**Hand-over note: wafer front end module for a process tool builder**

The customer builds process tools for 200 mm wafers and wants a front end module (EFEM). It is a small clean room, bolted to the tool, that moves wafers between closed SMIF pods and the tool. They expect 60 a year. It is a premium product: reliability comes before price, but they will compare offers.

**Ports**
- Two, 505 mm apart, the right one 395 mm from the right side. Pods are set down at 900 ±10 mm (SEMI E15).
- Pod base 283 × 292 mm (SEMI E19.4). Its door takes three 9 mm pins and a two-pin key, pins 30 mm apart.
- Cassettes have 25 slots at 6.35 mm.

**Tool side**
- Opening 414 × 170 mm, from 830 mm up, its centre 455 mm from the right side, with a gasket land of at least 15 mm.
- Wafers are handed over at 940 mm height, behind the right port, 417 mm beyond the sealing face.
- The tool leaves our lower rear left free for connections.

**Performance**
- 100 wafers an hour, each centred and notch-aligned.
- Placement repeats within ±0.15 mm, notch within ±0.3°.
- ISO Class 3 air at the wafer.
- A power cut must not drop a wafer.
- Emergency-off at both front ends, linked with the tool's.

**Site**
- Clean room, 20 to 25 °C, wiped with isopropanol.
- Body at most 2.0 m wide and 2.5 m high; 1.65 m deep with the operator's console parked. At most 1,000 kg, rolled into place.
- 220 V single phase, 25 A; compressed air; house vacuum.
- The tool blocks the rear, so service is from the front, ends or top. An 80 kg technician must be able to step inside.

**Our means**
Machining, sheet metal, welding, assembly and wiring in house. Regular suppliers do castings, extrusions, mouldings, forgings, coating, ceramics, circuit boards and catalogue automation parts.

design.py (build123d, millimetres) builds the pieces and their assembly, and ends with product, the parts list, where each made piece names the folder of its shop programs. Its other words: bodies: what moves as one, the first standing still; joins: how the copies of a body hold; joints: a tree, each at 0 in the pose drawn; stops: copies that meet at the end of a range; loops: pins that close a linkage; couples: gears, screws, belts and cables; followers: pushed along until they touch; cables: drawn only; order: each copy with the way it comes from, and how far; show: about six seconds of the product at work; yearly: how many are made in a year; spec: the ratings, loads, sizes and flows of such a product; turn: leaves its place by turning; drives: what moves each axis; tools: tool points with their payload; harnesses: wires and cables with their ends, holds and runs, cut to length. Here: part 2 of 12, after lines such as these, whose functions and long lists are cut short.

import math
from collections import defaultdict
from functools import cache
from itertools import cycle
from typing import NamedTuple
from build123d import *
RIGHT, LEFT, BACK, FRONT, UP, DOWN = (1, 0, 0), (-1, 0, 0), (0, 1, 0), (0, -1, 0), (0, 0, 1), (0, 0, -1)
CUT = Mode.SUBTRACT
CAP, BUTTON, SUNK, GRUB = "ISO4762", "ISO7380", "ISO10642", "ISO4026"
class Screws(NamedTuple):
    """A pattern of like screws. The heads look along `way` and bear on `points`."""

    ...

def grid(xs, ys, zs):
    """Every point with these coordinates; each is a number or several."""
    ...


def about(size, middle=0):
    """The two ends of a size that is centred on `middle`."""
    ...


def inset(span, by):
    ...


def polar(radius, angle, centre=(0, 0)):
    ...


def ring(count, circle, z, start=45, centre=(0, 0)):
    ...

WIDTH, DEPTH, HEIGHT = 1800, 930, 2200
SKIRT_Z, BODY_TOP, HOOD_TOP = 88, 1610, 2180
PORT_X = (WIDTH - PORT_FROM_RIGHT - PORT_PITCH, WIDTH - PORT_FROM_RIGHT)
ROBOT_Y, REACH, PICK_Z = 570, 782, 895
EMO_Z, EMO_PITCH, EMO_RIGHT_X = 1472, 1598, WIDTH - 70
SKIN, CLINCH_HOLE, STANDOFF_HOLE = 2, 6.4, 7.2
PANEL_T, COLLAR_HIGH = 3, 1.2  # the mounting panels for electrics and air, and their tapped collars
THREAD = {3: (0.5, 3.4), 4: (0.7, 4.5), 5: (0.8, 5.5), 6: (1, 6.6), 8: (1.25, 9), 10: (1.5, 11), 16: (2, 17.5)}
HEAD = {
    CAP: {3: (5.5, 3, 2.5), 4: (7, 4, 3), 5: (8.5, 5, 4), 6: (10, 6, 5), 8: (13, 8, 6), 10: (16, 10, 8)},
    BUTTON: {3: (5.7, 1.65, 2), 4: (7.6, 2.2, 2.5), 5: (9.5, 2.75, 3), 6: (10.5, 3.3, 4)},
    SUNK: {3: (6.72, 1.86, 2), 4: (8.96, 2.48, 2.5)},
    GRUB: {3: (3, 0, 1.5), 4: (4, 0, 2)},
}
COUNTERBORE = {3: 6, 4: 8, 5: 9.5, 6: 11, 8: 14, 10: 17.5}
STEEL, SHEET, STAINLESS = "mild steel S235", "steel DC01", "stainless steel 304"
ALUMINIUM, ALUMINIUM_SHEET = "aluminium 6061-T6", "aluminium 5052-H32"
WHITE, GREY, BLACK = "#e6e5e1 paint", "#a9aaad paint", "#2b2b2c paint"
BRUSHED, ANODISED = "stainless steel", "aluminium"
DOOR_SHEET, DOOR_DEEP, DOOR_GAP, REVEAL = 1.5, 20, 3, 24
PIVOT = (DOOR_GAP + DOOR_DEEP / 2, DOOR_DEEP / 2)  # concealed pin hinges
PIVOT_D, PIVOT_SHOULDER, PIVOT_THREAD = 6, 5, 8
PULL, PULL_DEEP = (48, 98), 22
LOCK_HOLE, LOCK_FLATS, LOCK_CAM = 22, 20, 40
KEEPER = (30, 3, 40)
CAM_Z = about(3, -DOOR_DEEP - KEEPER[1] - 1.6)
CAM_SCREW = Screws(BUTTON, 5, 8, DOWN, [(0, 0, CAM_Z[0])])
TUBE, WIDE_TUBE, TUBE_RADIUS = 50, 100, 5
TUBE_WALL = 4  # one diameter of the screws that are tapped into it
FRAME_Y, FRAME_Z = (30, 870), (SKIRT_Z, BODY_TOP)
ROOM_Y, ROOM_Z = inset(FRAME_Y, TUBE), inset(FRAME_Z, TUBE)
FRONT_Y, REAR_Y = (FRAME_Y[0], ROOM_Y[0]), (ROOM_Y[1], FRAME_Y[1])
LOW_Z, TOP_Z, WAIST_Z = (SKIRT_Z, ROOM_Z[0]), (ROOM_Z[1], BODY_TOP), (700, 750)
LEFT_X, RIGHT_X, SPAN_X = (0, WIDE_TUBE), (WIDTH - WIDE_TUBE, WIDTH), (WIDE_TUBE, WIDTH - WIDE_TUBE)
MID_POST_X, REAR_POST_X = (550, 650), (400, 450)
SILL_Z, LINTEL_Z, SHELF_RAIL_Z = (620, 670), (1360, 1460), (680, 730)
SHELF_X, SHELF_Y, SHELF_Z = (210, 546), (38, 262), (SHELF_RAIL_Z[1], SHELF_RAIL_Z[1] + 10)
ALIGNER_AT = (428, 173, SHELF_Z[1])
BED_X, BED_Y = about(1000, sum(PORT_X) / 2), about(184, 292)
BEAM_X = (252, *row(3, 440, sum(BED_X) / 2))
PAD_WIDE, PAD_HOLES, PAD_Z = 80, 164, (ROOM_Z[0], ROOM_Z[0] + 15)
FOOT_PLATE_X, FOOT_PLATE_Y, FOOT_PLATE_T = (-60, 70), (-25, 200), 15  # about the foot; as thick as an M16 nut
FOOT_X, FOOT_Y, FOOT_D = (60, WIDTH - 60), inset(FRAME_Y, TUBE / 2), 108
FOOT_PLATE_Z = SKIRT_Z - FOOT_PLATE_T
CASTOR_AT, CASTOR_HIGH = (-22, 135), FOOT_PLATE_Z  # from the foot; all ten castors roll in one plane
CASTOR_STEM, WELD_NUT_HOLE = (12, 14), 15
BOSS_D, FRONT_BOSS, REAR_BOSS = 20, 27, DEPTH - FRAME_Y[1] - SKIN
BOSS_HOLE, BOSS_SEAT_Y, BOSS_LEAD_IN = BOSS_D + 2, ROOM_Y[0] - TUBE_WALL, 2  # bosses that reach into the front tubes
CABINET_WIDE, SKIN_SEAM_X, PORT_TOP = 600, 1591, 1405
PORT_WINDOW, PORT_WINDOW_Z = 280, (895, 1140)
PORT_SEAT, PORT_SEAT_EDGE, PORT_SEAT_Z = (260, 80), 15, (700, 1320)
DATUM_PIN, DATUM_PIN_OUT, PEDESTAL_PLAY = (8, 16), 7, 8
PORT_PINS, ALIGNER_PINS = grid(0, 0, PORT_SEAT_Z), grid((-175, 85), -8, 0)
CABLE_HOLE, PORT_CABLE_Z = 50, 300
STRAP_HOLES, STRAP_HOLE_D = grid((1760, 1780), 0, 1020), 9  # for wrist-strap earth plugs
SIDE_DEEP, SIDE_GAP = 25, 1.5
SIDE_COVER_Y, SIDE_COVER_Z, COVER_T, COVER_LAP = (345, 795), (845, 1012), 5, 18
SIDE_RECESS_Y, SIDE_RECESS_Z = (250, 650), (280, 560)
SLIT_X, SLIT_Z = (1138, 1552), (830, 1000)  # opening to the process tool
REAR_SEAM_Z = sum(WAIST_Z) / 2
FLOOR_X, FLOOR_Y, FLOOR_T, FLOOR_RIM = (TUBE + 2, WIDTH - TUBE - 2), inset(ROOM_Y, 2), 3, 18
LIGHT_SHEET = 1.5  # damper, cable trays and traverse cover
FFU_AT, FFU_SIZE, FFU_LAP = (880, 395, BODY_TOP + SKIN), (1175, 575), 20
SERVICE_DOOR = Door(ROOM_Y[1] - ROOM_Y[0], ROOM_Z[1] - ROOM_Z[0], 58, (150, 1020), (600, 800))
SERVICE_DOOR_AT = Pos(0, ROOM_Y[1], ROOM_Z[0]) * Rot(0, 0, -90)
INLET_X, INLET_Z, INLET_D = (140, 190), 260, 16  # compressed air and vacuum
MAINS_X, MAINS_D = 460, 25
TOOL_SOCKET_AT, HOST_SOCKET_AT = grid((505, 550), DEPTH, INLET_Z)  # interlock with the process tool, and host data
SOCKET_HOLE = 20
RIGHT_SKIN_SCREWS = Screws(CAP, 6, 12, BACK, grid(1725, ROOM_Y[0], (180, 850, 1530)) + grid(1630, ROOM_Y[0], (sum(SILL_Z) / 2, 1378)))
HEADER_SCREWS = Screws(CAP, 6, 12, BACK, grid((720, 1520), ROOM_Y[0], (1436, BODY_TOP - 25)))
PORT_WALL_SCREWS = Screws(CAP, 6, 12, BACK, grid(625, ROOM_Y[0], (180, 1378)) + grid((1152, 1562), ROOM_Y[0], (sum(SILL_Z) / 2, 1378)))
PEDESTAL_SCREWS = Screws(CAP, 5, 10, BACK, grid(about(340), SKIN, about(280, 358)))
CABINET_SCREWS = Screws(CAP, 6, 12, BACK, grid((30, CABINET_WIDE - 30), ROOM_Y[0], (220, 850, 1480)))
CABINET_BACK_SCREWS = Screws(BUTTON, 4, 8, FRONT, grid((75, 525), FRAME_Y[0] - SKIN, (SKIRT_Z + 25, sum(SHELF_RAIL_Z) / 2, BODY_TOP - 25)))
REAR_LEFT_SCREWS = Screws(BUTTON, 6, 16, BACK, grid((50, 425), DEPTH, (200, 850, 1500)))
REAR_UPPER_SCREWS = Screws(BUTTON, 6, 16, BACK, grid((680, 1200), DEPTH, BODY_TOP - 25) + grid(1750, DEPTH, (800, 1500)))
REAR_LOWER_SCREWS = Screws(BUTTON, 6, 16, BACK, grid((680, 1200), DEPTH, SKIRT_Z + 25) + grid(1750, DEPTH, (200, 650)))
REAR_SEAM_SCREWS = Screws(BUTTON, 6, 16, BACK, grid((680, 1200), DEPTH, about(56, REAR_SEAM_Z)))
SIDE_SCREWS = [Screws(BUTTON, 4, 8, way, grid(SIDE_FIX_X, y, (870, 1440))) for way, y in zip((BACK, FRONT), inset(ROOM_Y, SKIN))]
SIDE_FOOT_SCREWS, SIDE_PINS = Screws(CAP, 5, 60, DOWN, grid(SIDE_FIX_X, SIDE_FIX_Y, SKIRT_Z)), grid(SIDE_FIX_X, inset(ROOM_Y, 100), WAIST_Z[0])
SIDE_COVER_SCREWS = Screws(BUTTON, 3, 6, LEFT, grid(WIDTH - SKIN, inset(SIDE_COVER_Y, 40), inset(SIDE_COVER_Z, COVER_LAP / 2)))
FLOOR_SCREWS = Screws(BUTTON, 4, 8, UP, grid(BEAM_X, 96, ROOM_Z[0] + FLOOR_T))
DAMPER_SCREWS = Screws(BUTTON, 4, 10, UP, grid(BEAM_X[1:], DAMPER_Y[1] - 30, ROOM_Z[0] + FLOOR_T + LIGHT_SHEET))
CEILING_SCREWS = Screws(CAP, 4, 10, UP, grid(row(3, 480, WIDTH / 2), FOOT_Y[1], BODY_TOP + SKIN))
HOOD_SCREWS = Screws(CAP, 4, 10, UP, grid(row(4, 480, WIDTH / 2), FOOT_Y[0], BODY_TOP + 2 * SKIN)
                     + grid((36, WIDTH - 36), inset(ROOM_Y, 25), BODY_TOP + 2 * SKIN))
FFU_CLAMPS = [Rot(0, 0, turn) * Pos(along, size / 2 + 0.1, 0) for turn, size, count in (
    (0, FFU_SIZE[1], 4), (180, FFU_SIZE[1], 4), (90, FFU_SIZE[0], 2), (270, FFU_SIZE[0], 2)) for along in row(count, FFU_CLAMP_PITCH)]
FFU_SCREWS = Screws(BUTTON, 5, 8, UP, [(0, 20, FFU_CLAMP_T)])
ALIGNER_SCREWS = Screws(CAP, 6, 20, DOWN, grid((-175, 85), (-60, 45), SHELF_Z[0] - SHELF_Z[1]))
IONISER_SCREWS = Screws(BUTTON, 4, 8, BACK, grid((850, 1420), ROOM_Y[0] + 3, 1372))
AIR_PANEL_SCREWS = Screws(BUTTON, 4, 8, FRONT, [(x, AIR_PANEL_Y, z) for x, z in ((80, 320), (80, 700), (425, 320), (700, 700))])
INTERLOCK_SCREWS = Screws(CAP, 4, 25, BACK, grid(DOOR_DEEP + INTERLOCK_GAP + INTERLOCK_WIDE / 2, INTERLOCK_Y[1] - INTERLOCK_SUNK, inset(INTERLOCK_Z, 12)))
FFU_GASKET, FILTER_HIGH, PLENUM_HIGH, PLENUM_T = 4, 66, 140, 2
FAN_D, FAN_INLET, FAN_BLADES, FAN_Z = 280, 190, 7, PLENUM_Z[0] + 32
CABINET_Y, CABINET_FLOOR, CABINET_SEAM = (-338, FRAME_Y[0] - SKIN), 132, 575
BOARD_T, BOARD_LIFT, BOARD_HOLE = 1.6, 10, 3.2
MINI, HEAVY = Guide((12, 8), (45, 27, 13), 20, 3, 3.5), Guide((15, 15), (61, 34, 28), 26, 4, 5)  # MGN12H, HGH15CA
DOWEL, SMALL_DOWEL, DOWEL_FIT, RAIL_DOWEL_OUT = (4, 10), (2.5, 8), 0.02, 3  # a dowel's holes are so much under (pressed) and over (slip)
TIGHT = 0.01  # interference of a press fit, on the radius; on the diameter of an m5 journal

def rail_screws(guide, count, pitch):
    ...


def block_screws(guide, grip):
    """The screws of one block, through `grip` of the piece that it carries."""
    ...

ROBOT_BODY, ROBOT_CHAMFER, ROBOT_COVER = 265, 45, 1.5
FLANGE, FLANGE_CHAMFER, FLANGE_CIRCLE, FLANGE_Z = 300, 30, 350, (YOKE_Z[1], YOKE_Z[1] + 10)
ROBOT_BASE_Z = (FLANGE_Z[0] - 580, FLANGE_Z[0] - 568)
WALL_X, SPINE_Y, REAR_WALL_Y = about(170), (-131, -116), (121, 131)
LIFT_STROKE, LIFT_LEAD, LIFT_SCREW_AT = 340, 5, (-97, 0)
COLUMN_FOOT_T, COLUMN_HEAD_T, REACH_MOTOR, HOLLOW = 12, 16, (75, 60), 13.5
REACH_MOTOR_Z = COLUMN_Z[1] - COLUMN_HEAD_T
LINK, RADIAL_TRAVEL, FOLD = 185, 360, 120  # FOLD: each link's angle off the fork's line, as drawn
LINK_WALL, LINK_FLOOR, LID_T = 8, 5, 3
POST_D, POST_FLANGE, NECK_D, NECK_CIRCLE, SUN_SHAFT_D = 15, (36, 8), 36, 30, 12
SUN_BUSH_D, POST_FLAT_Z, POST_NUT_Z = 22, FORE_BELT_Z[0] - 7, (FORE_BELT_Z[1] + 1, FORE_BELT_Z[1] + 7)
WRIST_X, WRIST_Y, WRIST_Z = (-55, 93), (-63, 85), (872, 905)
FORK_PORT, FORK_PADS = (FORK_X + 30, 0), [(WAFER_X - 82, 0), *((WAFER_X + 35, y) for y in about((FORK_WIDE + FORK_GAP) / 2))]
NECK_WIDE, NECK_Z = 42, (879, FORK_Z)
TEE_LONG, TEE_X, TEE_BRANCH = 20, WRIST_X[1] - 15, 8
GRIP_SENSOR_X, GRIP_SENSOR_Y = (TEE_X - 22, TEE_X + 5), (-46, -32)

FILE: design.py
SCREW_CAP_SCREWS = Screws(SUNK, 3, 10, UP, ring(3, 46, FLANGE_Z[1] + 4, 60, LIFT_SCREW_AT))
ROBOT_COVER_SCREWS = [Screws(BUTTON, 4, 8, way, grid(about(152), way[1] * ROBOT_BODY / 2, inset((ROBOT_BASE_Z[0], FLANGE_Z[0]), 100))) for way in (FRONT, BACK)]
EXHAUST_SCREWS = Screws(CAP, 4, 30, UP, grid(about(71.5), about(71.5), 25))
ROBOT_UNION, *ROBOT_SOCKETS = grid(0, REAR_WALL_Y[1], (283, 317, 359, 401))  # vacuum; signals, power, encoders
ROBOT_PLUGS, POWER_SOCKET_HOLE = {"Robot socket-1": "M23 12", "Power socket-1": "M40 10", "Robot socket-2": "M23 12"}, 36
TIE_POST_SCREW = Screws(GRUB, 4, 6, DOWN, [(31, 0, REACH_MOTOR_Z - REACH_MOTOR[1])])
FORK_NECK_SCREWS = Screws(CAP, 4, 16, LEFT, grid(WRIST_X[1] - LINK_WALL, about(28), sum(NECK_Z) / 2))
FORK_SCREWS = Screws(SUNK, 3, 10, UP, grid(about(40, FORK_PORT[0]), about(35), PICK_Z + LID_T))
WRIST_LID_SCREWS = Screws(SUNK, 3, 8, UP, grid(inset(WRIST_X, 30), inset(WRIST_Y, LINK_WALL / 2), WRIST_Z[1]))
GRIP_SENSOR_SCREWS = Screws(CAP, 3, 20, UP, grid(about(9, TEE_X - 12), sum(GRIP_SENSOR_Y) / 2, WRIST_Z[0] + LINK_FLOOR + 16))
POST_SET_SCREW = Screws(GRUB, 3, 4, LEFT, [(-SUN_SHAFT_D / 2 + 0.5 - 4, 0, POST_FLAT_Z + 3)])


def post_screws(zs):
    """They hold a pivot post on the floor of a link."""
    return Screws(SUNK, 3, 12, DOWN, ring(4, 27, zs[0]))


def neck_screws(zs):
    """They hold the floor of a link on the neck of the pulley below it."""
    return Screws(CAP, 3, 10, UP, ring(4, NECK_CIRCLE, zs[0] + LINK_FLOOR))


def neck_dowels(zs):
    """They centre the link on that neck, and bring it back to the same angle."""
    return ring(2, NECK_CIRCLE, zs[0], 90)


def lid_screws(ends, zs):
    near, far = (d / 2 - LINK_WALL / 2 for d in ends)
    spots = [polar(near, a) for a in (90, 180, 270)] + [polar(far, a, (LINK, 0)) for a in (-60, 60)]
    return Screws(SUNK, 3, 8, UP, [(*p, zs[1]) for p in spots])


# ---------------------------------------------------------------- Sizes: aligner, from the shelf under its chuck
ALIGNER_X, ALIGNER_Y, ALIGNER_HIGH, ALIGNER_WALL, ALIGNER_BASE = (-206, 112), (-86, 68), 175, 12, 12
CHUCK_D, CHUCK_HUB, CHUCK_Z, CENTRING = 76, 24, 200, 5
STAGE_T, STAGE_RAIL, STAGE_PLATE = 8, 70, (100, 84)
X_STAGE_Z = ALIGNER_BASE + MINI.block[2]
Y_STAGE_Z = X_STAGE_Z + STAGE_T + MINI.block[2]
PUSHER_HIGH, PUSHER_REACH = MINI.block[2] + STAGE_T / 2, 15
X_PUSHER_PLACE = Plane(origin=(-STAGE_PLATE[0] / 2 - PUSHER_REACH, 0, X_STAGE_Z + STAGE_T / 2), x_dir=BACK, z_dir=RIGHT).location
Y_PUSHER_PLACE = Plane(origin=(0, -STAGE_PLATE[1] / 2 - PUSHER_REACH, Y_STAGE_Z + STAGE_T / 2), x_dir=LEFT, z_dir=BACK).location
SPIN_PLATE_Z, SPIN_PILLARS = (146, 154), grid(about(84), about(44), 0)
SENSOR_POST_X, SENSOR_WIDE, SENSOR_Z = (-200, -170), 54, (CHUCK_Z + 34, CHUCK_Z + 46)

ALIGNER_INLET, SENSOR_LEAD_X = (30, 100), (-112, -160)  # holes for cable, tube and leads

ALIGNER_END_X = inset(ALIGNER_X, ALIGNER_WALL / 2)
ALIGNER_FOOT_SCREWS = Screws(CAP, 4, 16, DOWN, grid(ALIGNER_END_X, inset(ALIGNER_Y, 25), 5))
ALIGNER_TOP_SCREWS = Screws(SUNK, 4, 12, UP, grid(ALIGNER_END_X, inset(ALIGNER_Y, 25), ALIGNER_HIGH))
ALIGNER_SIDE_SCREWS = [Screws(BUTTON, 3, 8, way, grid(ALIGNER_END_X, y, (40, 140))) for way, y in zip((FRONT, BACK), inset(ALIGNER_Y, -1))]
STAGE_RAIL_SCREWS, STAGE_BLOCK_SCREWS = rail_screws(MINI, 2, 50), block_screws(MINI, STAGE_T - 3)
PUSHER_SCREWS = Screws(CAP, 3, 8, UP, ring(2, 32, 4.5))
PUSHER_WEB, PUSHER_WINDOW = 3, (22, 12)  # the rod's end passes a web at the stage's edge, and takes a nut in the window behind it
PUSHER_FOOT_SCREWS = Screws(CAP, 3, 16, BACK, grid(about(42), 10 - PUSHER_HIGH, 4))
SPIN_MOTOR_SCREWS = Screws(CAP, 3, 12, UP, grid(about(31), about(31), SPIN_PLATE_Z[1]))  # NEMA 17
SPIN_FOOT_SCREWS = Screws(CAP, 4, 12, DOWN, [(x, y, Y_STAGE_Z + 4.5) for x, y, _ in SPIN_PILLARS])
SPIN_TOP_SCREWS = Screws(CAP, 4, 16, UP, [(x, y, SPIN_PLATE_Z[1]) for x, y, _ in SPIN_PILLARS])
CHUCK_SET_SCREW = Screws(GRUB, 4, 8, RIGHT, [(11.5, 0, ALIGNER_HIGH + 6)])
SENSOR_POST_SCREWS = Screws(CAP, 5, 16, DOWN, grid(sum(SENSOR_POST_X) / 2, about(34), ALIGNER_HIGH - 6))
SENSOR_SCREWS = Screws(CAP, 3, 12, UP, grid(0, about(36), 8))
ALIGNER_BOARD, ALIGNER_BOARD_AT = (84, 124), Pos(-148, -9, ALIGNER_BASE + BOARD_LIFT)
ALIGNER_BOARD_SCREWS = Screws(BUTTON, 3, 16, UP, grid(about(ALIGNER_BOARD[0] - 10), about(ALIGNER_BOARD[1] - 10), BOARD_T))

# ---------------------------------------------------------------- Sizes: cable ways
# The terminal strip from left to right: each group and its count
TERMINALS = {"computer": 2, "robot logic": 2, "supply": 2, "board": 4, "relay": 2, "unswitched": 1, "switched": 1, "left port": 4, "right port": 4, "aligner": 4,
             "controller": 3, "fan": 3, "earth 1": 1, "earth 2": 1, "earth 3": 1, "earth 4": 1}
TERMINAL_PITCH = 6.2
ENTRY_X, ENTRY_Z, ENTRY_LAP, ENTRY_T = (102, 496), (576, 644), 10, 3
LOW_ENTRY, HIGH_ENTRY = about(20, sum(ENTRY_Z) / 2)
# Where each cable leaves the cabinet for the chamber: x, z and diameter
ENTRIES = {
    "Tower": (120, HIGH_ENTRY, 5.2), "Fan speed": (140, HIGH_ENTRY, 4.3), "Fan mains": (160, HIGH_ENTRY, 5.7), "Right EMO": (180, HIGH_ENTRY, 4.8),
    "Ioniser": (200, HIGH_ENTRY, 4.3), "Door interlock": (120, LOW_ENTRY, 4.8), "Air panel": (474, LOW_ENTRY, 6.6), "Aligner": (180, LOW_ENTRY, 6.9),
    "Frame earth": (240, LOW_ENTRY, 4.2), "Left port": (320, LOW_ENTRY, 6.9), "Right port": (340, LOW_ENTRY, 6.9), "Tail limit": (360, LOW_ENTRY, 4.3),
    "Head limit": (380, LOW_ENTRY, 4.3), "Traverse encoder": (400, LOW_ENTRY, 4.6), "Traverse motor": (420, LOW_ENTRY, 6.9), "Mains": (MAINS_X, LOW_ENTRY, 10.1),
    "Tool interlock": (260, LOW_ENTRY, 6.8), "Host": (280, LOW_ENTRY, 5.5), "Left port guard": (320, HIGH_ENTRY, 4.9), "Right port guard": (340, HIGH_ENTRY, 4.9),
}
ROBOT_ENTRY, CEILING_GLAND, PLENUM_GLAND = (500, CABINET_Y[1], 240), (140, 130, BODY_TOP + SKIN), (FFU_LAP - PLENUM_T - FFU_SIZE[0] / 2, -200, FAN_Z + 28)
PRESSURE_TIP_AT, PRESSURE_TIP = (160, FRAME_Y[0], LOW_ENTRY), (9, 14)
CEILING_CABLES = {name: polar(4, angle) for name, angle in (("Fan speed", 90), ("Tower", 210), ("Fan mains", 330))}
PLENUM_CABLES = {"Fan mains": (-4, 0), "Fan speed": (4, 0)}
FAN_TIES = grid((12, -12), -160, FAN_Z)
LACING_WIDE, LACING_Y, LACING_Z, TIE_PITCH = 16, ROOM_Y[0] - TUBE_RADIUS, (400, 900, 1160, 1414), 10
LINK_TIE_Y = (330, 730)  # on the floor, for the two cables to the process tool
TRAY, TRAY_BED = (70, 30), ROOM_Z[0] + FLOOR_T + LIGHT_SHEET
FRONT_TRAY_X, FRONT_TRAY_Y, CROSS_TRAY_X, CROSS_TRAY_Y = (300, 1640), 145, 485, (190, 730)
CROSS_TIE_Y, AIR_TRUNK = CROSS_TRAY_Y[1] - 50, (480, 12)  # x and diameter of the bundle between front wall and air panel
CHAIN, CHAIN_PITCH, CHAIN_TRAY_X, CHAIN_BEND_X = (44, 36), 45, (600, 1700), 1645
CHAIN_FOOT_X, CHAIN_HEAD_X = CHAIN_BEND_X - 7 * CHAIN_PITCH, CHAIN_BEND_X - CHAIN_PITCH
CHAIN_Y, CHAIN_Z = ROBOT_Y + 198, (TRAY_BED + CHAIN[1] / 2, ROBOT_SOCKETS[1][2])
CHAIN_BRACKET_X = (26, 62)  # its foot on the robot, clear of the power plug
FRAME_EARTH, CABINET_EARTH, DOOR_EARTH = (240, ROOM_Y[0], sum(SHELF_RAIL_Z) / 2), (540, -60, CABINET_SEAM + SKIN), (190, DOOR_SHEET, 392)
STRAP_STUDS, STRAP_LONG = (80, 68), 240  # a door's earth strap: its studs lie so far along the leaf and behind the opening
MOUNT_HIGH = 8

CHAIN_BRACKET_SCREWS = Screws(CAP, 5, 12, BACK, grid(inset(CHAIN_BRACKET_X, 9), REAR_WALL_Y[1] + 3, CHAIN_Z[1] - 16))
CHAIN_FOOT_SCREWS = Screws(BUTTON, 4, 10, DOWN, grid(CHAIN_FOOT_X - 26, about(20, CHAIN_Y), ROOM_Z[0]))
CHAIN_HEAD_SCREWS = Screws(BUTTON, 4, 8, UP, grid(CHAIN_HEAD_X - 30, about(20, CHAIN_Y), CHAIN_Z[1] + CHAIN[1] / 2 + 3))

# ---------------------------------------------------------------- Sizes: the boards' sockets, as JST family, place and nets
BUS = "+24V GND BUS_A BUS_B"  # supply and RS-485
DRIVE_BUS = "+24S GND BUS_A BUS_B"  # the same behind both contactors; on a port's board, +24F is +24S behind a 1 A fuse
IO_SOCKETS = {
    "J1": ("VH", (-45, 90), BUS),
    "J2": ("XH", (42, 90), "+24V START STOP TEACH LAMP1 LAMP2 LAMP3 LAMP4 PRESSURE"),
    "J3": ("XH", (-30, -90), "+24V RED AMBER GREEN BUZZER"),
    "J4": ("PH", (-50, -90), "SPEED GND TACHO"),
    "J5": ("XH", (-10, -90), "+24I GND IONS"),
    "J6": ("XH", (20, -90), "+24V GND AIR_SET AIR_VENT FORK_SET FORK_VENT CHUCK_SET CHUCK_VENT AIR_OK FORK_OK CHUCK_OK"),
    "J7": ("XH", (50, -90), "+24V COOLING"),
    "J8": ("PH", (-20, 90), "GND SAFE +24V +24I"),  # the safety relay's contacts pass +24V on to the ioniser as +24I
}
PORT_SOCKETS = {
    "J1": ("VH", (24, 42), DRIVE_BUS),
    "J2": ("XH", (48, 42), DRIVE_BUS + " LIFT_ON"),
    "J3": ("XH", (62, 22, 270), "KEY_A KEY_B +24F GND LATCHED UNLATCHED"),
    "J4": ("XH", (-42, 42), "CLAW1_A CLAW1_B CLAW2_A CLAW2_B +24F GND BEAM MAP TEST1 COVER1 TEST2 COVER2"),
    "J5": ("XH", (62, -26, 270), "+24F GND POD"),
    "J6": ("XH", (42, -42), "+24F LOAD UNLOAD PAUSE LAMP1 LAMP2 LAMP3 GND BUS_A BUS_B"),
    "J7": ("XH", (-4, 42), "TEST1 TEST2 COVER1 COVER2 SHUT1 SHUT2 OPEN LIFT_ON"),  # to the safety relay; plain tracks lead on to J2, J4 and J8
    "J8": ("XH", (-62, -16, 90), "TEST1 SHUT1 TEST2 SHUT2 TEST1 OPEN"),
}
ALIGNER_SOCKETS = {
    "J1": ("VH", (-14, 54), DRIVE_BUS),
    "J2": ("XH", (34, 0, 270), "X_A1 X_A2 X_B1 X_B2"),
    "J3": ("PH", (34, -34, 270), "Y_A1 Y_A2 Y_B1 Y_B2"),
    "J4": ("XH", (34, 34, 270), "SPIN_A1 SPIN_A2 SPIN_B1 SPIN_B2 +5V GND COUNT_A COUNT_B"),
    "J5": ("XH", (-22, -54), "+24S GND"),
    "J6": ("XH", (-6, -54), "+24S GND EDGE"),
}


# ---------------------------------------------------------------- Features
def outline(corners, plane=Plane.XY):
    """A sketch through corners (u, v) or (u, v, radius)."""
    with BuildSketch(plane) as sketch:
        Polygon(*[c[:2] for c in corners], align=None)
        for radius in sorted({c[2] for c in corners if len(c) > 2 and c[2]}):
            spots = [c[:2] for c in corners if c[2:] == (radius,)]
            fillet([v for v in sketch.vertices() if any(math.dist((v.X, v.Y), s) < 1e-5 for s in spots)], radius)
    return sketch.sketch


def across(axis, at):
    """The sketch plane square to an axis. Its (u, v) are (y, z) for X, (x, z) for Y and (x, y) for Z."""
    return {"X": Plane.YZ.offset(at), "Y": Plane.XZ.offset(-at), "Z": Plane.XY.offset(at)}[axis]


def prism(corners, axis, span, mode=Mode.ADD):
    """Extrudes an outline over a span of an axis."""
    way = {"X": RIGHT, "Y": BACK, "Z": UP}[axis]
    extrude(outline(corners, across(axis, min(span))), max(span) - min(span), dir=way, mode=mode)


def rect(us, vs, radius=0):
    return [(us[0], vs[0], radius), (us[1], vs[0], radius), (us[1], vs[1], radius), (us[0], vs[1], radius)]


def mirrored(half):
    """A whole outline from its half at u > 0."""
    return [*half, *[(-c[0], *c[1:]) for c in reversed(half)]]


def block(xs, ys, zs, mode=Mode.ADD):
    with Locations(tuple(sum(s) / 2 for s in (xs, ys, zs))):
        Box(*(abs(s[1] - s[0]) for s in (xs, ys, zs)), mode=mode)


def facing(point, way):
    """The place whose z axis stands on a point and looks along `way`."""
    return Plane(origin=point, z_dir=way).location


def seated(point, way, along):
    """The same, with its x axis `along`."""
    return Plane(origin=point, x_dir=along, z_dir=way).location


def rods(d, points, way, span, mode=Mode.ADD):
    """Cylinders over a span that is measured from each point along `way`."""
    with Locations(*[facing(p, way) * Pos(0, 0, sum(span) / 2) for p in points]):
        Cylinder(d / 2, abs(span[1] - span[0]), mode=mode)


def disc(d, zs, mode=Mode.ADD, at=(0, 0)):
    rods(d, [(*at, 0)], UP, zs, mode)


def turned(profile, mode=Mode.ADD):
    """Revolves corners (radius, z) about z."""
    revolve(outline(profile, Plane.XZ), Axis.Z, mode=mode)


def stepped(start, *steps, bore=0):
    """A shaft along z from `start`; each step is (diameter, the z at which it ends)."""
    profile, z = [(bore / 2, start)], start
    for d, end in steps:
        profile, z = [*profile, (d / 2, z), (d / 2, end)], end
    turned([*profile, (bore / 2, z)])


def hexagon(flats, zs, mode=Mode.ADD):
    prism([polar(flats / math.sqrt(3), 60 * k) for k in range(6)], "Z", zs, mode)


def slots(size, xs, ys, zs):
    """A field of square-ended air slots; their size is given along x and y."""
    with BuildSketch(Plane.XY.offset(zs[0])) as field:
        with Locations(*[(x, y) for x in xs for y in ys]):
            Rectangle(*size)
    extrude(field.sketch, zs[1] - zs[0], mode=CUT)


def clear(*patterns, sunk=0):
    """Clearance holes, with countersinks for flat heads, or counterbores `sunk` deep."""
    for s in patterns:
        rods(THREAD[s.d][1], s.points, s.way, (-s.length - 3, 0.5), CUT)
        if s.kind == SUNK:
            head, high, _ = HEAD[SUNK][s.d]
            with Locations(*[facing(p, s.way) * Pos(0, 0, -high / 2) for p in s.points]):
                Cone(s.d / 2, head / 2, high, mode=CUT)
        elif sunk:
            rods(COUNTERBORE[s.d], s.points, s.way, (0, sunk), CUT)


def tap(*patterns, through=0):
    """Tapped holes: 2 pitches past the tip and drilled 2 more, or cut on `through` so far past the tip."""
    for s in patterns:
        pitch = THREAD[s.d][0]
        rods(s.d, s.points, s.way, (-s.length - (through or 2 * pitch), 0), CUT)
        if not through:
            rods(s.d - pitch, s.points, s.way, (-s.length - 4 * pitch, 0), CUT)


def collars(face, *patterns):
    """Tapped collars, drawn out of the back of a mounting panel; `face` is a point of its front."""
    for s in patterns:
        back = (Vector(face) - Vector(s.points[0])).dot(Vector(s.way)) - PANEL_T
        rods(s.d + PANEL_T, s.points, s.way, (back - COLLAR_HIGH, back))
        tap(s, through=1)


def tie_holes(points, way, side):
    """Two holes in a sheet, with a bridge between them for a cable tie."""
    rods(4.5, [Vector(p) + Vector(side) * shift for p in points for shift in about(TIE_PITCH)], way, (0, PANEL_T), CUT)


def point(at, p):
    return tuple(round(v, 4) for v in (at * Pos(*p)).position)


def direction(at, way):
    return tuple(round(v, 6) for v in (at * Pos(*way)).position - at.position)


def moved(screws, *places):
    """A pattern as it lies when its piece stands at these places."""
    return screws._replace(way=direction(places[0], screws.way), points=[point(at, p) for at in places for p in screws.points])


def folded(path, t, axis, span, radius=None):
    """Bent sheet. The path runs on one face, the metal lies to its left, and the inside radius is one thickness."""
    radius = radius or t
    ways = [(Vector(*b) - Vector(*a)).normalized() for a, b in zip(path, path[1:])]
    near, far = [], []
    for corner, before, after in zip(path, [ways[0], *ways], [*ways, ways[-1]]):
        turn = round(before.cross(after).Z, 6)
        shift = Vector(-before.Y - after.Y, before.X + after.X) * (t / (1 + before.dot(after)))
        near.append((*corner, radius + t * (turn > 0) if turn else 0))
        far.append((corner[0] + shift.X, corner[1] + shift.Y, radius + t * (turn < 0) if turn else 0))
    prism(near + far[::-1], axis, span)


def pan(xs, zs, deep, t, at=Pos()):
    """A panel with its face on y = 0 and four edges folded back to y = deep; the corners are relieved."""
    with BuildPart() as panel:
        folded([(xs[0], deep), (xs[0], 0), (xs[1], 0), (xs[1], deep)], t, "Z", inset(zs, 2 * t))
        folded([(deep, zs[1]), (0, zs[1]), (0, zs[0]), (deep, zs[0])], t, "X", inset(xs, 2 * t))
    add(at * panel.part)


def tray(xs, ys, z, rim_z, t):
    """A level pan with its face at z and its rim at rim_z, above or below."""
    if rim_z > z:
        pan(xs, (-ys[1], -ys[0]), rim_z - z, t, Pos(0, 0, z) * Rot(90, 0, 0))
    else:
        pan(xs, ys, z - rim_z, t, Pos(0, 0, z) * Rot(-90, 0, 0))


# ---------------------------------------------------------------- The list of pieces
PIECES = {}


def made(name, material, finish, **words):
    PIECES[name] = {"folder": name.lower().replace(" ", "_").replace("-", "_"), "material": material, "finish": finish, **words}
    return cache


def bought(name, sold_as, finish=None, grams=None, **words):
    PIECES[name] = {key: value for key, value in {"bought": sold_as, "finish": finish, "grams": grams, **words}.items() if value}
    return cache


def thread(d, pitch, zs, male=False, at=(0, 0)):
    return {"male": male, "d": d, "pitch": pitch, "from": [*at, zs[0]], "to": [*at, zs[1]]}


def tapped(screws, grip):
    """The threads of a bought unit that a pattern enters after passing `grip` of other pieces."""
    pitch, way = THREAD[screws.d][0], Vector(screws.way)
    return [{"male": False, "d": screws.d, "pitch": pitch, "from": list(Vector(p) - way * grip),
             "to": list(Vector(p) - way * (screws.length + 2 * pitch))} for p in screws.points]


@cache
def make_screw(kind, d, length):
    head, high, key = HEAD[kind][d]
    tip = min(0.12 * d, 0.6)
    crown = {
        CAP: [(d / 2, 0), (head / 2, 0), (head / 2, 0.9 * high), (0.45 * head, high), (0, high)],
        BUTTON: [(d / 2, 0), (head / 2, 0), (head / 2, 0.15 * high), (0.41 * head, 0.6 * high), (0.21 * head + 0.2, high), (0, high)],
        SUNK: [(d / 2, -high), (head / 2, 0), (0, 0)],
        GRUB: [(d / 2, 0), (0, 0)],
    }[kind]
    with BuildPart() as screw:
        turned([(0, -length), (d / 2 - tip, -length), (d / 2, tip - length), *crown])
        hexagon(key, (crown[-1][1] - 0.4 * d, crown[-1][1]), CUT)
    return screw.part


# ---------------------------------------------------------------- Pieces: door hardware
def door_leaf(door):
    """A folded door with holes for its pivots, locks and pull."""
    pan(inset((0, door.wide), DOOR_GAP), inset((0, door.high), DOOR_GAP), DOOR_DEEP, DOOR_SHEET)
    disc(PIVOT_D + 0.2, (0, door.high), CUT, PIVOT)
    prism(rect(about(PULL[0], door.pull[0]), about(PULL[1], door.pull[1]), 1), "Y", (0, DOOR_SHEET), CUT)
    with BuildSketch(Plane.XZ) as holes:
        with Locations(*[(door.wide - door.lock_in, z) for z in door.lock_z]):
            RectangleRounded(LOCK_FLATS + 0.2, LOCK_FLATS + 0.2, 7)
    extrude(holes.sketch, -DOOR_SHEET, mode=CUT)


def pivot_holes(door, at):
    """For the standoffs in the sill and the head of an opening."""
    rods(STANDOFF_HOLE, [point(at, (*PIVOT, 0))], direction(at, UP), (-TUBE_WALL - 1, door.high + TUBE_WALL + 1), CUT)


def doorway(door, at):
    """Cuts an opening into a wall and folds its four edges inward, with a relief at the end of each fold."""
    bend, jamb = 2 * SKIN, inset((0, door.high), REVEAL + SKIN)
    with BuildPart() as opening:
        block((0, door.wide), (0, SKIN), (-bend, door.high + bend))
        block((-bend, door.wide + bend), (0, SKIN), jamb)
    add(at * opening.part, mode=CUT)
    with BuildPart() as rim:
        folded([(-2 * bend, 0), (0, 0), (0, REVEAL)], SKIN, "Z", inset(jamb, SKIN))
        folded([(door.wide, REVEAL), (door.wide, 0), (door.wide + 2 * bend, 0)], SKIN, "Z", inset(jamb, SKIN))
        folded([(REVEAL, 0), (0, 0), (0, -2 * bend)], SKIN, "X", (SKIN, door.wide - SKIN))
        folded([(0, door.high + 2 * bend), (0, door.high), (REVEAL, door.high)], SKIN, "X", (SKIN, door.wide - SKIN))
    add(at * rim.part)
    pivot_holes(door, at)


@made("Pull pocket", SHEET, WHITE)
def make_pull_pocket():
    with BuildPart() as pocket:
        pan(about(PULL[0] + 2 * DOOR_SHEET), about(PULL[1] + 2 * DOOR_SHEET), PULL_DEEP, DOOR_SHEET)
    return pocket.part


@made("Lock keeper", STEEL, WHITE)
def make_lock_keeper():
    """The door shuts against its front, and the cam turns in behind it."""
    with BuildPart() as keeper:
        prism([(0, -KEEPER[2] / 2), (0, KEEPER[2] / 2), (-KEEPER[0], KEEPER[2] / 2, 8), (-KEEPER[0], -KEEPER[2] / 2, 8)], "Y", (0, KEEPER[1]))
    return keeper.part


@made("Pivot washer", "acetal (POM)", "white plastic")
def make_pivot_washer():
    with BuildPart() as washer:
        stepped(0, (12, DOOR_GAP - 0.1), bore=PIVOT_D + 0.1)
    return washer.part


def standoff(long):
    """Threaded M5 right through. Its head, at z = 0, is pressed flush into the sheet."""
    stepped(-long, (STANDOFF_HOLE - 0.1, -SKIN), (STANDOFF_HOLE + 2 * TIGHT, 0), bore=5)


@bought("Pivot standoff", "self-clinching standoff M5 x 8, unplated", "steel", 1.5, material=STEEL, threads=[thread(5, 0.8, (0, -PIVOT_THREAD))])
def make_pivot_standoff():
    with BuildPart() as bush:
        standoff(PIVOT_THREAD)
    return bush.part


@bought("Pivot screw", "shoulder screw 6 x 5, M5", BRUSHED, 5, material=STAINLESS, threads=[thread(5, 0.8, (0, -PIVOT_THREAD), male=True)])
def make_pivot_screw():
    with BuildPart() as screw:
        stepped(-PIVOT_THREAD, (5, 0), (PIVOT_D, PIVOT_SHOULDER), (10, PIVOT_SHOULDER + 4.5))
        hexagon(3, (PIVOT_SHOULDER + 2, PIVOT_SHOULDER + 4.5), CUT)
    return screw.part


LOCK = "quarter-turn cam lock 22 mm, clip-in, with inner stops and detent"


@bought("Lock housing", LOCK, "chrome", 35, material="zinc")
def make_lock_housing():
    """z points out of the door, whose face is z = 0."""
    with BuildPart() as housing:
        turned([(0, 0), (15, 0), (15, 2), (12, 5), (0, 5)])
        prism(rect(about(LOCK_FLATS + 0.2), about(LOCK_FLATS + 0.2), 7), "Z", (-DOOR_DEEP - 2, 0))
        disc(14.1, (-DOOR_DEEP - 2, 5), CUT)
        disc(18.2, (2, 5), CUT)
    return housing.part


@bought("Lock barrel", LOCK, "chrome", 25, material="zinc", threads=tapped(CAM_SCREW, 3))
def make_lock_barrel():
    with BuildPart() as barrel:
        stepped(CAM_Z[1], (18, -DOOR_DEEP - 2.05), (14, 2.05), (18, 5.5))
        block(about(8), about(8), (CAM_Z[0] + 0.2, CAM_Z[1]))
        block(about(2), about(9), (1, 5.5), CUT)
        tap(CAM_SCREW)
    return barrel.part


@bought("Lock cam", "flat cam 40 mm, 8 mm square drive", "zinc steel", 16, material=STEEL)
def make_lock_cam():
    with BuildPart() as cam:
        prism(rect((-9, LOCK_CAM), about(18), 7), "Z", CAM_Z)
        block(about(8.05), about(8.05), CAM_Z, CUT)
    return cam.part


EMO = "emergency-off button 22 mm, 40 mm mushroom, 2 NC, twist release, with guard ring and clamp nut"


@bought("EMO guard", EMO, "#e6b91e plastic", 70, material="PA6")
def make_emo_guard():
    with BuildPart() as guard:
        turned([(0, -42), (11.15, -42), (11.15, 0), (36, 0), (40, 6), (40, 38), (36, 38), (34, 5), (0, 5)])
        prism(rect(about(34), (14, 50), 6), "X", about(90), CUT)
        disc(16.1, (-16, 5), CUT)
    return guard.part


@bought("EMO button", EMO, "#c0181e plastic", 20, material="PA6")
def make_emo_button():
    with BuildPart() as button:
        turned([(0, -11), (8, -11), (8, 16), (20, 22), (20, 34, 4), (0, 36)])
    return button.part


# ---------------------------------------------------------------- Pieces: frame
FRAME_TAPS = [CABINET_BACK_SCREWS, *SIDE_SCREWS, FLOOR_SCREWS, moved(DAMPER_SCREWS, Pos(BEAM_X[0] - BEAM_X[1], 0, 0)), CEILING_SCREWS,
              HOOD_SCREWS, IONISER_SCREWS, AIR_PANEL_SCREWS, INTERLOCK_SCREWS]
FRAME_BOLTS = [RIGHT_SKIN_SCREWS, HEADER_SCREWS, PORT_WALL_SCREWS, CABINET_SCREWS]
# Each member's extent in x, y and z; its own origin is its lowest corner
MEMBERS = {
    "Front left post": (LEFT_X, FRONT_Y, FRAME_Z),
    "Front right post": (RIGHT_X, FRONT_Y, FRAME_Z),
    "Rear left post": (LEFT_X, REAR_Y, FRAME_Z),
    "Rear right post": (RIGHT_X, REAR_Y, FRAME_Z),
    "Front middle post": (MID_POST_X, FRONT_Y, ROOM_Z),
    "Rear middle post": (REAR_POST_X, REAR_Y, ROOM_Z),
    "Front bottom rail": (SPAN_X, FRONT_Y, LOW_Z),
    "Front top rail": (SPAN_X, FRONT_Y, TOP_Z),
    "Rear bottom rail": (SPAN_X, REAR_Y, LOW_Z),
    "Rear top rail": (SPAN_X, REAR_Y, TOP_Z),
    "Rear waist rail": ((REAR_POST_X[1], SPAN_X[1]), REAR_Y, about(WIDE_TUBE, REAR_SEAM_Z)),
    "Sill rail": ((MID_POST_X[1], SPAN_X[1]), FRONT_Y, SILL_Z),
    "Lintel": ((MID_POST_X[1], SPAN_X[1]), FRONT_Y, LINTEL_Z),
    "Shelf rail": ((SPAN_X[0], MID_POST_X[0]), FRONT_Y, SHELF_RAIL_Z),
    "Left bottom rail": ((0, TUBE), ROOM_Y, LOW_Z),
    "Left top rail": ((0, TUBE), ROOM_Y, TOP_Z),
    "Right rail": ((WIDTH - TUBE, WIDTH), ROOM_Y, LOW_Z),
    "Right waist rail": ((WIDTH - TUBE, WIDTH), ROOM_Y, WAIST_Z),
    "Right top rail": ((WIDTH - TUBE, WIDTH), ROOM_Y, TOP_Z),
    "Floor beam": (about(WIDE_TUBE, BEAM_X[0]), ROOM_Y, LOW_Z),
}


def corner(name):
    return Pos(*(span[0] for span in MEMBERS[name]))

def member(name):
    """A sawn length of box tube with the holes of every pattern that meets it."""
    spans, home = MEMBERS[name], corner(name).inverse()
    sizes = [(0, b - a) for a, b in spans]
    long = sizes.index(max(sizes))
    us, vs = sizes[:long] + sizes[long + 1:]
    prism(rect(us, vs, TUBE_RADIUS), "XYZ"[long], sizes[long])
    prism(rect(inset(us, TUBE_WALL), inset(vs, TUBE_WALL), TUBE_RADIUS - TUBE_WALL), "XYZ"[long], sizes[long], CUT)
    for s in FRAME_TAPS + FRAME_BOLTS:
        reach = Vector(s.way) * min(s.length, TUBE / 2)
        mine = s._replace(points=[p for p in s.points if all(a < v < b for v, (a, b) in zip(Vector(p) - reach, spans))])
        if mine.points and s in FRAME_BOLTS:
            clear(bolts := moved(mine, home))
            rods(BOSS_HOLE, bolts.points, FRONT, (TUBE - TUBE_WALL, TUBE), CUT)
        elif mine.points:
            tap(moved(mine, home), through=1)
    return home


@made("Front left post", STEEL, WHITE)
def make_front_left_post():
    with BuildPart() as post:
        member("Front left post")
    return post.part


@made("Front right post", STEEL, WHITE)
def make_front_right_post():
    with BuildPart() as post:
        home = member("Front right post")
        rods(32, [point(home, (EMO_RIGHT_X, 0, EMO_Z))], BACK, FRONT_Y, CUT)  # room for the EMO contacts
    return post.part


@made("Left bottom rail", STEEL, WHITE)
def make_left_bottom_rail():
    with BuildPart() as rail:
        pivot_holes(SERVICE_DOOR, member("Left bottom rail") * SERVICE_DOOR_AT)
    return rail.part


@made("Left top rail", STEEL, WHITE)
def make_left_top_rail():
    with BuildPart() as rail:
        pivot_holes(SERVICE_DOOR, member("Left top rail") * SERVICE_DOOR_AT)
    return rail.part


@made("Rear left post", STEEL, WHITE)
def make_rear_left_post():
    with BuildPart() as post:
        member("Rear left post")
    return post.part


@made("Rear right post", STEEL, WHITE)
def make_rear_right_post():
    with BuildPart() as post:
        member("Rear right post")
    return post.part


@made("Front middle post", STEEL, WHITE)
def make_front_middle_post():
    with BuildPart() as post:
        member("Front middle post")
    return post.part


@made("Rear middle post", STEEL, WHITE)
def make_rear_middle_post():
    with BuildPart() as post:
        member("Rear middle post")
    return post.part


@made("Front bottom rail", STEEL, WHITE)
def make_front_bottom_rail():
    with BuildPart() as rail:
        member("Front bottom rail")
    return rail.part


@made("Front top rail", STEEL, WHITE)
def make_front_top_rail():
    with BuildPart() as rail:
        member("Front top rail")
    return rail.part


@made("Rear bottom rail", STEEL, WHITE)
def make_rear_bottom_rail():
    with BuildPart() as rail:
        member("Rear bottom rail")
    return rail.part


@made("Rear top rail", STEEL, WHITE)
def make_rear_top_rail():
    with BuildPart() as rail:
        member("Rear top rail")
    return rail.part


@made("Rear waist rail", STEEL, WHITE)
def make_rear_waist_rail():
    with BuildPart() as rail:
        member("Rear waist rail")
    return rail.part


@made("Sill rail", STEEL, WHITE)
def make_sill_rail():
    with BuildPart() as rail:
        member("Sill rail")
    return rail.part


@made("Lintel", STEEL, WHITE)
def make_lintel():
    with BuildPart() as lintel:
        member("Lintel")
    return lintel.part


@made("Shelf rail", STEEL, WHITE)
def make_shelf_rail():
    with BuildPart() as rail:
        member("Shelf rail")
    return rail.part


@made("Right rail", STEEL, WHITE)
def make_right_rail():
    with BuildPart() as rail:
        clear(moved(SIDE_FOOT_SCREWS, member("Right rail")))
    return rail.part


@made("Right top rail", STEEL, WHITE)
def make_right_top_rail():
    with BuildPart() as rail:
        member("Right top rail")
    return rail.part


@made("Floor beam", STEEL, WHITE)
def make_floor_beam():
    with BuildPart() as beam:
        member("Floor beam")
    return beam.part


@made("Bed pad", STEEL, WHITE)
def make_bed_pad():
    """The three pads are milled to one plane after welding."""
    with BuildPart() as pad:
        block(about(PAD_WIDE), about(BED_Y[1] - BED_Y[0]), (0, PAD_Z[1] - PAD_Z[0]))
        rods(8, grid(0, about(PAD_HOLES), 0), UP, (0, PAD_Z[1] - PAD_Z[0]), CUT)
    return pad.part


@made("Aligner shelf", STEEL, WHITE)
def make_aligner_shelf():
    """Its origin lies under the chuck. Its top is milled after welding, parallel to the traverse's pads."""
    with BuildPart() as shelf:
        prism(rect([x - ALIGNER_AT[0] for x in SHELF_X], [y - ALIGNER_AT[1] for y in SHELF_Y]), "Z", (SHELF_Z[0] - SHELF_Z[1], 0))
        clear(ALIGNER_SCREWS)
        dowel_holes(DATUM_PIN, ALIGNER_PINS, DOWN, SHELF_Z[1] - SHELF_Z[0])
    return shelf.part


@made("Foot plate", STEEL, WHITE, threads=[thread(16, 2, about(FOOT_PLATE_T)), thread(CASTOR_STEM[0], 1.75, about(FOOT_PLATE_T), at=CASTOR_AT)])
def make_foot_plate():
    """Its origin is the foot's axis, half way through; turned over, it serves the other hand."""
    with BuildPart() as plate:
        prism(rect(FOOT_PLATE_X, FOOT_PLATE_Y, 5), "Z", about(FOOT_PLATE_T))
        disc(16, about(FOOT_PLATE_T), CUT)
        disc(CASTOR_STEM[0], about(FOOT_PLATE_T), CUT, CASTOR_AT)
    return plate.part


@made("Panel boss", STEEL, WHITE)
def make_panel_boss():
    with BuildPart() as boss:
        stepped(0, (BOSS_D, FRONT_BOSS))
        disc(5, (0, FRONT_BOSS), CUT)
        disc(6, (FRONT_BOSS - 20, FRONT_BOSS), CUT)
    return boss.part


@made("Rear boss", STEEL, WHITE)
def make_rear_boss():
    with BuildPart() as boss:
        stepped(0, (BOSS_D, REAR_BOSS))
        tap(REAR_LEFT_SCREWS._replace(way=UP, points=[(0, 0, REAR_BOSS + SKIN)]))
    return boss.part


def clinch_holes(screws):
    rods(CLINCH_HOLE, screws.points, screws.way, (-screws.length, 0), CUT)


@bought("Clinch nut", "CLINCH M5", "zinc steel")
def make_clinch_nut():
    with BuildPart() as nut:
        stepped(-0.9, (CLINCH_HOLE + 2 * TIGHT, 0), (8.7, 2), bore=5)
    return nut.part


FOOT = "levelling foot M16 x 100 with jam nut, swivel base 108, 10 kN"


@bought("Foot base", FOOT, "blackened steel", 420, material=STEEL)
def make_foot_base():
    with BuildPart() as base:
        turned([(0, 0), (FOOT_D / 2, 0, 2), (FOOT_D / 2, 12, 2), (FOOT_D / 2 - 4, 12), (FOOT_D / 2 - 5, 15), (23, 28), (23, 31, 1), (0, 31)])
    return base.part


@bought("Foot stud", FOOT, BRUSHED, 180, material=STAINLESS, threads=[thread(16, 2, (40, 125), male=True)])
def make_foot_stud():
    with BuildPart() as stud:
        hexagon(24, (31, 39))
        disc(16, (39, 125))
        hexagon(24, (FOOT_PLATE_Z - 8, FOOT_PLATE_Z))
    return stud.part


def castor_fork(high, wheel, wide, trail):
    """Swivel and fork; the seat is z = 0 and the wheel trails toward +y."""
    axle = (trail, wheel / 2 - high)
    race = wide + 24
    stepped(-15, (race, -9), (race - 8, -6), (race - 2, 0))
    cheek = [(-race / 2 + 3, -13), (race / 2 - 1, -13), (axle[0] + 13, axle[1] + 6, 20), (axle[0] + 11, axle[1] - 11, 9), (axle[0] - 12, axle[1] - 11, 10), (-race / 2 + 3, -22, 8)]
    prism(cheek, "X", about(wide + 8))
    block(about(wide + 2), about(120), (-high, -16), CUT)
    rods(8, [(0, *axle)], RIGHT, about(wide + 14))


def castor_wheel(high, wheel, wide, trail):
    with BuildPart() as tyre:
        turned([(4.05, -wide / 2), (wheel / 2, -wide / 2, 5), (wheel / 2, wide / 2, 5), (4.05, wide / 2)])
    add(facing((0, trail, wheel / 2 - high), RIGHT) * tyre.part)


CASTOR = "heavy-duty machine castor, swivel, cast nylon wheel 50 x 26, M12 stem, 280 kg"


@bought("Castor fork", CASTOR, "zinc steel", 300, material=STEEL, threads=[thread(CASTOR_STEM[0], 1.75, (0, CASTOR_STEM[1]), male=True)])
def make_castor_fork():
    with BuildPart() as fork:
        castor_fork(CASTOR_HIGH, 50, 26, 16)
        disc(CASTOR_STEM[0], (0, CASTOR_STEM[1]))
    return fork.part


@bought("Castor wheel", CASTOR, "#303030 plastic", 60, material="PA6")
def make_castor_wheel():
    with BuildPart() as wheel:
        castor_wheel(CASTOR_HIGH, 50, 26, 16)
    return wheel.part


# ---------------------------------------------------------------- Pieces: skins, floor and ceiling
ON_RIGHT = Pos(WIDTH, 0, 0) * Rot(0, 0, 90)  # a panel's x runs along y
ON_REAR = Pos(WIDTH, DEPTH, 0) * Rot(0, 0, 180)  # a panel's x runs from the right side
AT_PORTS = [Pos(x, 0, 0) for x in PORT_X]
AT_PORT_SEATS = [at * Pos(*pin) * Rot(0, turn, 0) for at in AT_PORTS for pin, turn in zip(PORT_PINS, (0, 180))]
CEILING_CLAMP_SCREWS = moved(FFU_SCREWS, *[Pos(*FFU_AT) * at for at in FFU_CLAMPS])


@made("Right front skin", SHEET, WHITE)
def make_right_front_skin():
    with BuildPart() as skin:
        pan((SKIN_SEAM_X + 0.5, WIDTH), FRAME_Z, FRAME_Y[0], SKIN)
        rods(22.3, [(EMO_RIGHT_X, 0, EMO_Z)], BACK, (0, SKIN), CUT)  # IEC 60947-5-1 hole
        rods(STRAP_HOLE_D, STRAP_HOLES, BACK, (0, SKIN), CUT)
    return skin.part


@made("Header skin", SHEET, WHITE)
def make_header_skin():
    with BuildPart() as skin:
        pan(inset((CABINET_WIDE, SKIN_SEAM_X), 0.5), (PORT_TOP + 1, BODY_TOP), FRAME_Y[0], SKIN)
    return skin.part


@made("Port wall", SHEET, WHITE)
def make_port_wall():
    with BuildPart() as wall:
        pan(inset((CABINET_WIDE, SKIN_SEAM_X), 0.5), (SKIRT_Z, PORT_TOP), FRAME_Y[0], SKIN)
        for x in PORT_X:
            prism(rect(about(PORT_WINDOW, x), PORT_WINDOW_Z, 8), "Y", (0, SKIN), CUT)
        rods(CABLE_HOLE, grid(PORT_X, 0, PORT_CABLE_Z), BACK, (0, SKIN), CUT)
        for at in AT_PORT_SEATS:
            prism(rect(about(PORT_SEAT[0] + 6, at.position.X), about(PORT_SEAT[1] + 6, point(at, (0, 0, PORT_SEAT_EDGE - PORT_SEAT[1] / 2))[2]), 3), "Y", (0, SKIN), CUT)
        with BuildSketch(Plane.XZ) as play, Locations(*[(x, z) for x, _, z in moved(PEDESTAL_SCREWS, *AT_PORTS).points]):
            SlotCenterToCenter(PEDESTAL_PLAY, THREAD[PEDESTAL_SCREWS.d][1], rotation=90)  # the feet bring a pedestal up to its port's pins
        extrude(play.sketch, -SKIN, mode=CUT)
    return wall.part


@made("Upper side panel", SHEET, WHITE)
def make_upper_side_panel():
    with BuildPart() as panel:
        pan(ROOM_Y, inset((WAIST_Z[1], ROOM_Z[1]), SIDE_GAP), SIDE_DEEP, SKIN, ON_RIGHT)
        prism(rect(inset(SIDE_COVER_Y, COVER_LAP), inset(SIDE_COVER_Z, COVER_LAP), 5), "X", (WIDTH - SKIN, WIDTH), CUT)
        clear(*SIDE_SCREWS, SIDE_COVER_SCREWS)
    return panel.part


@made("Side cover", ALUMINIUM_SHEET, WHITE)
def make_side_cover():
    """Blanks the spare transfer opening; it is screwed from inside."""
    with BuildPart() as cover:
        prism(rect(SIDE_COVER_Y, SIDE_COVER_Z, 2), "X", (WIDTH, WIDTH + COVER_T + 3))
        tap(SIDE_COVER_SCREWS)
    return cover.part


@made("Lower side panel", SHEET, WHITE)
def make_lower_side_panel():
    """It comes off from outside, for the traverse motor: with two screws out from under the frame, its foot swings out and it drops off two pins."""
    with BuildPart() as panel:
        pan(inset(ROOM_Y, SIDE_GAP), (ROOM_Z[0], WAIST_Z[0] - SIDE_GAP), SIDE_DEEP, SKIN, ON_RIGHT)
        prism(rect(SIDE_RECESS_Y, SIDE_RECESS_Z, 1), "X", (WIDTH - SKIN, WIDTH), CUT)
        rods(DOWEL[0] + 0.5, SIDE_PINS, DOWN, (0, DOWEL[1]), CUT)
        clinch_holes(SIDE_FOOT_SCREWS)
    return panel.part


@made("Side blank", SHEET, WHITE)
def make_side_blank():
    """A shallow pan behind the lower opening; its origin is the middle of its back."""
    with BuildPart() as blank:
        pan(*(about(b - a + 2 * DOOR_SHEET) for a, b in (SIDE_RECESS_Y, SIDE_RECESS_Z)), 2 * COVER_T, DOOR_SHEET)
    return blank.part


@made("Rear left skin", SHEET, WHITE)
def make_rear_left_skin():
    with BuildPart() as skin:
        pan((WIDTH - CABINET_WIDE + 1, WIDTH), FRAME_Z, DEPTH - FRAME_Y[1], SKIN, ON_REAR)
        rods(INLET_D, grid(INLET_X, DEPTH, INLET_Z), FRONT, (0, SKIN), CUT)
        rods(MAINS_D, [(MAINS_X, DEPTH, INLET_Z)], FRONT, (0, SKIN), CUT)
        rods(SOCKET_HOLE, [TOOL_SOCKET_AT, HOST_SOCKET_AT], FRONT, (0, SKIN), CUT)
        clear(REAR_LEFT_SCREWS)
    return skin.part


@made("Rear upper skin", SHEET, WHITE)
def make_rear_upper_skin():
    with BuildPart() as skin:
        pan((0, WIDTH - CABINET_WIDE), (REAR_SEAM_Z + 0.5, BODY_TOP), DEPTH - FRAME_Y[1], SKIN, ON_REAR)
        prism(rect(SLIT_X, SLIT_Z, 5), "Y", (DEPTH - SKIN, DEPTH), CUT)
        clear(REAR_UPPER_SCREWS, REAR_SEAM_SCREWS)
    return skin.part


@made("Rear lower skin", SHEET, WHITE)
def make_rear_lower_skin():
    with BuildPart() as skin:
        pan((0, WIDTH - CABINET_WIDE), (SKIRT_Z, REAR_SEAM_Z - 0.5), DEPTH - FRAME_Y[1], SKIN, ON_REAR)
        clear(REAR_LOWER_SCREWS, REAR_SEAM_SCREWS)
    return skin.part


@made("Tool flange", STEEL, WHITE)
def make_tool_flange():
    """It is welded on, so that no screw hole breaks the face that the process tool's gasket seals on."""
    with BuildPart() as flange:
        prism(rect(inset(SLIT_X, -COVER_LAP), inset(SLIT_Z, -COVER_LAP), 5), "Y", (DEPTH, DEPTH + COVER_T))
        prism(rect(SLIT_X, SLIT_Z, 5), "Y", (DEPTH, DEPTH + COVER_T), CUT)
    return flange.part


@made("Service door", SHEET, WHITE)
def make_service_door():
    with BuildPart() as door:
        door_leaf(SERVICE_DOOR)
    return door.part
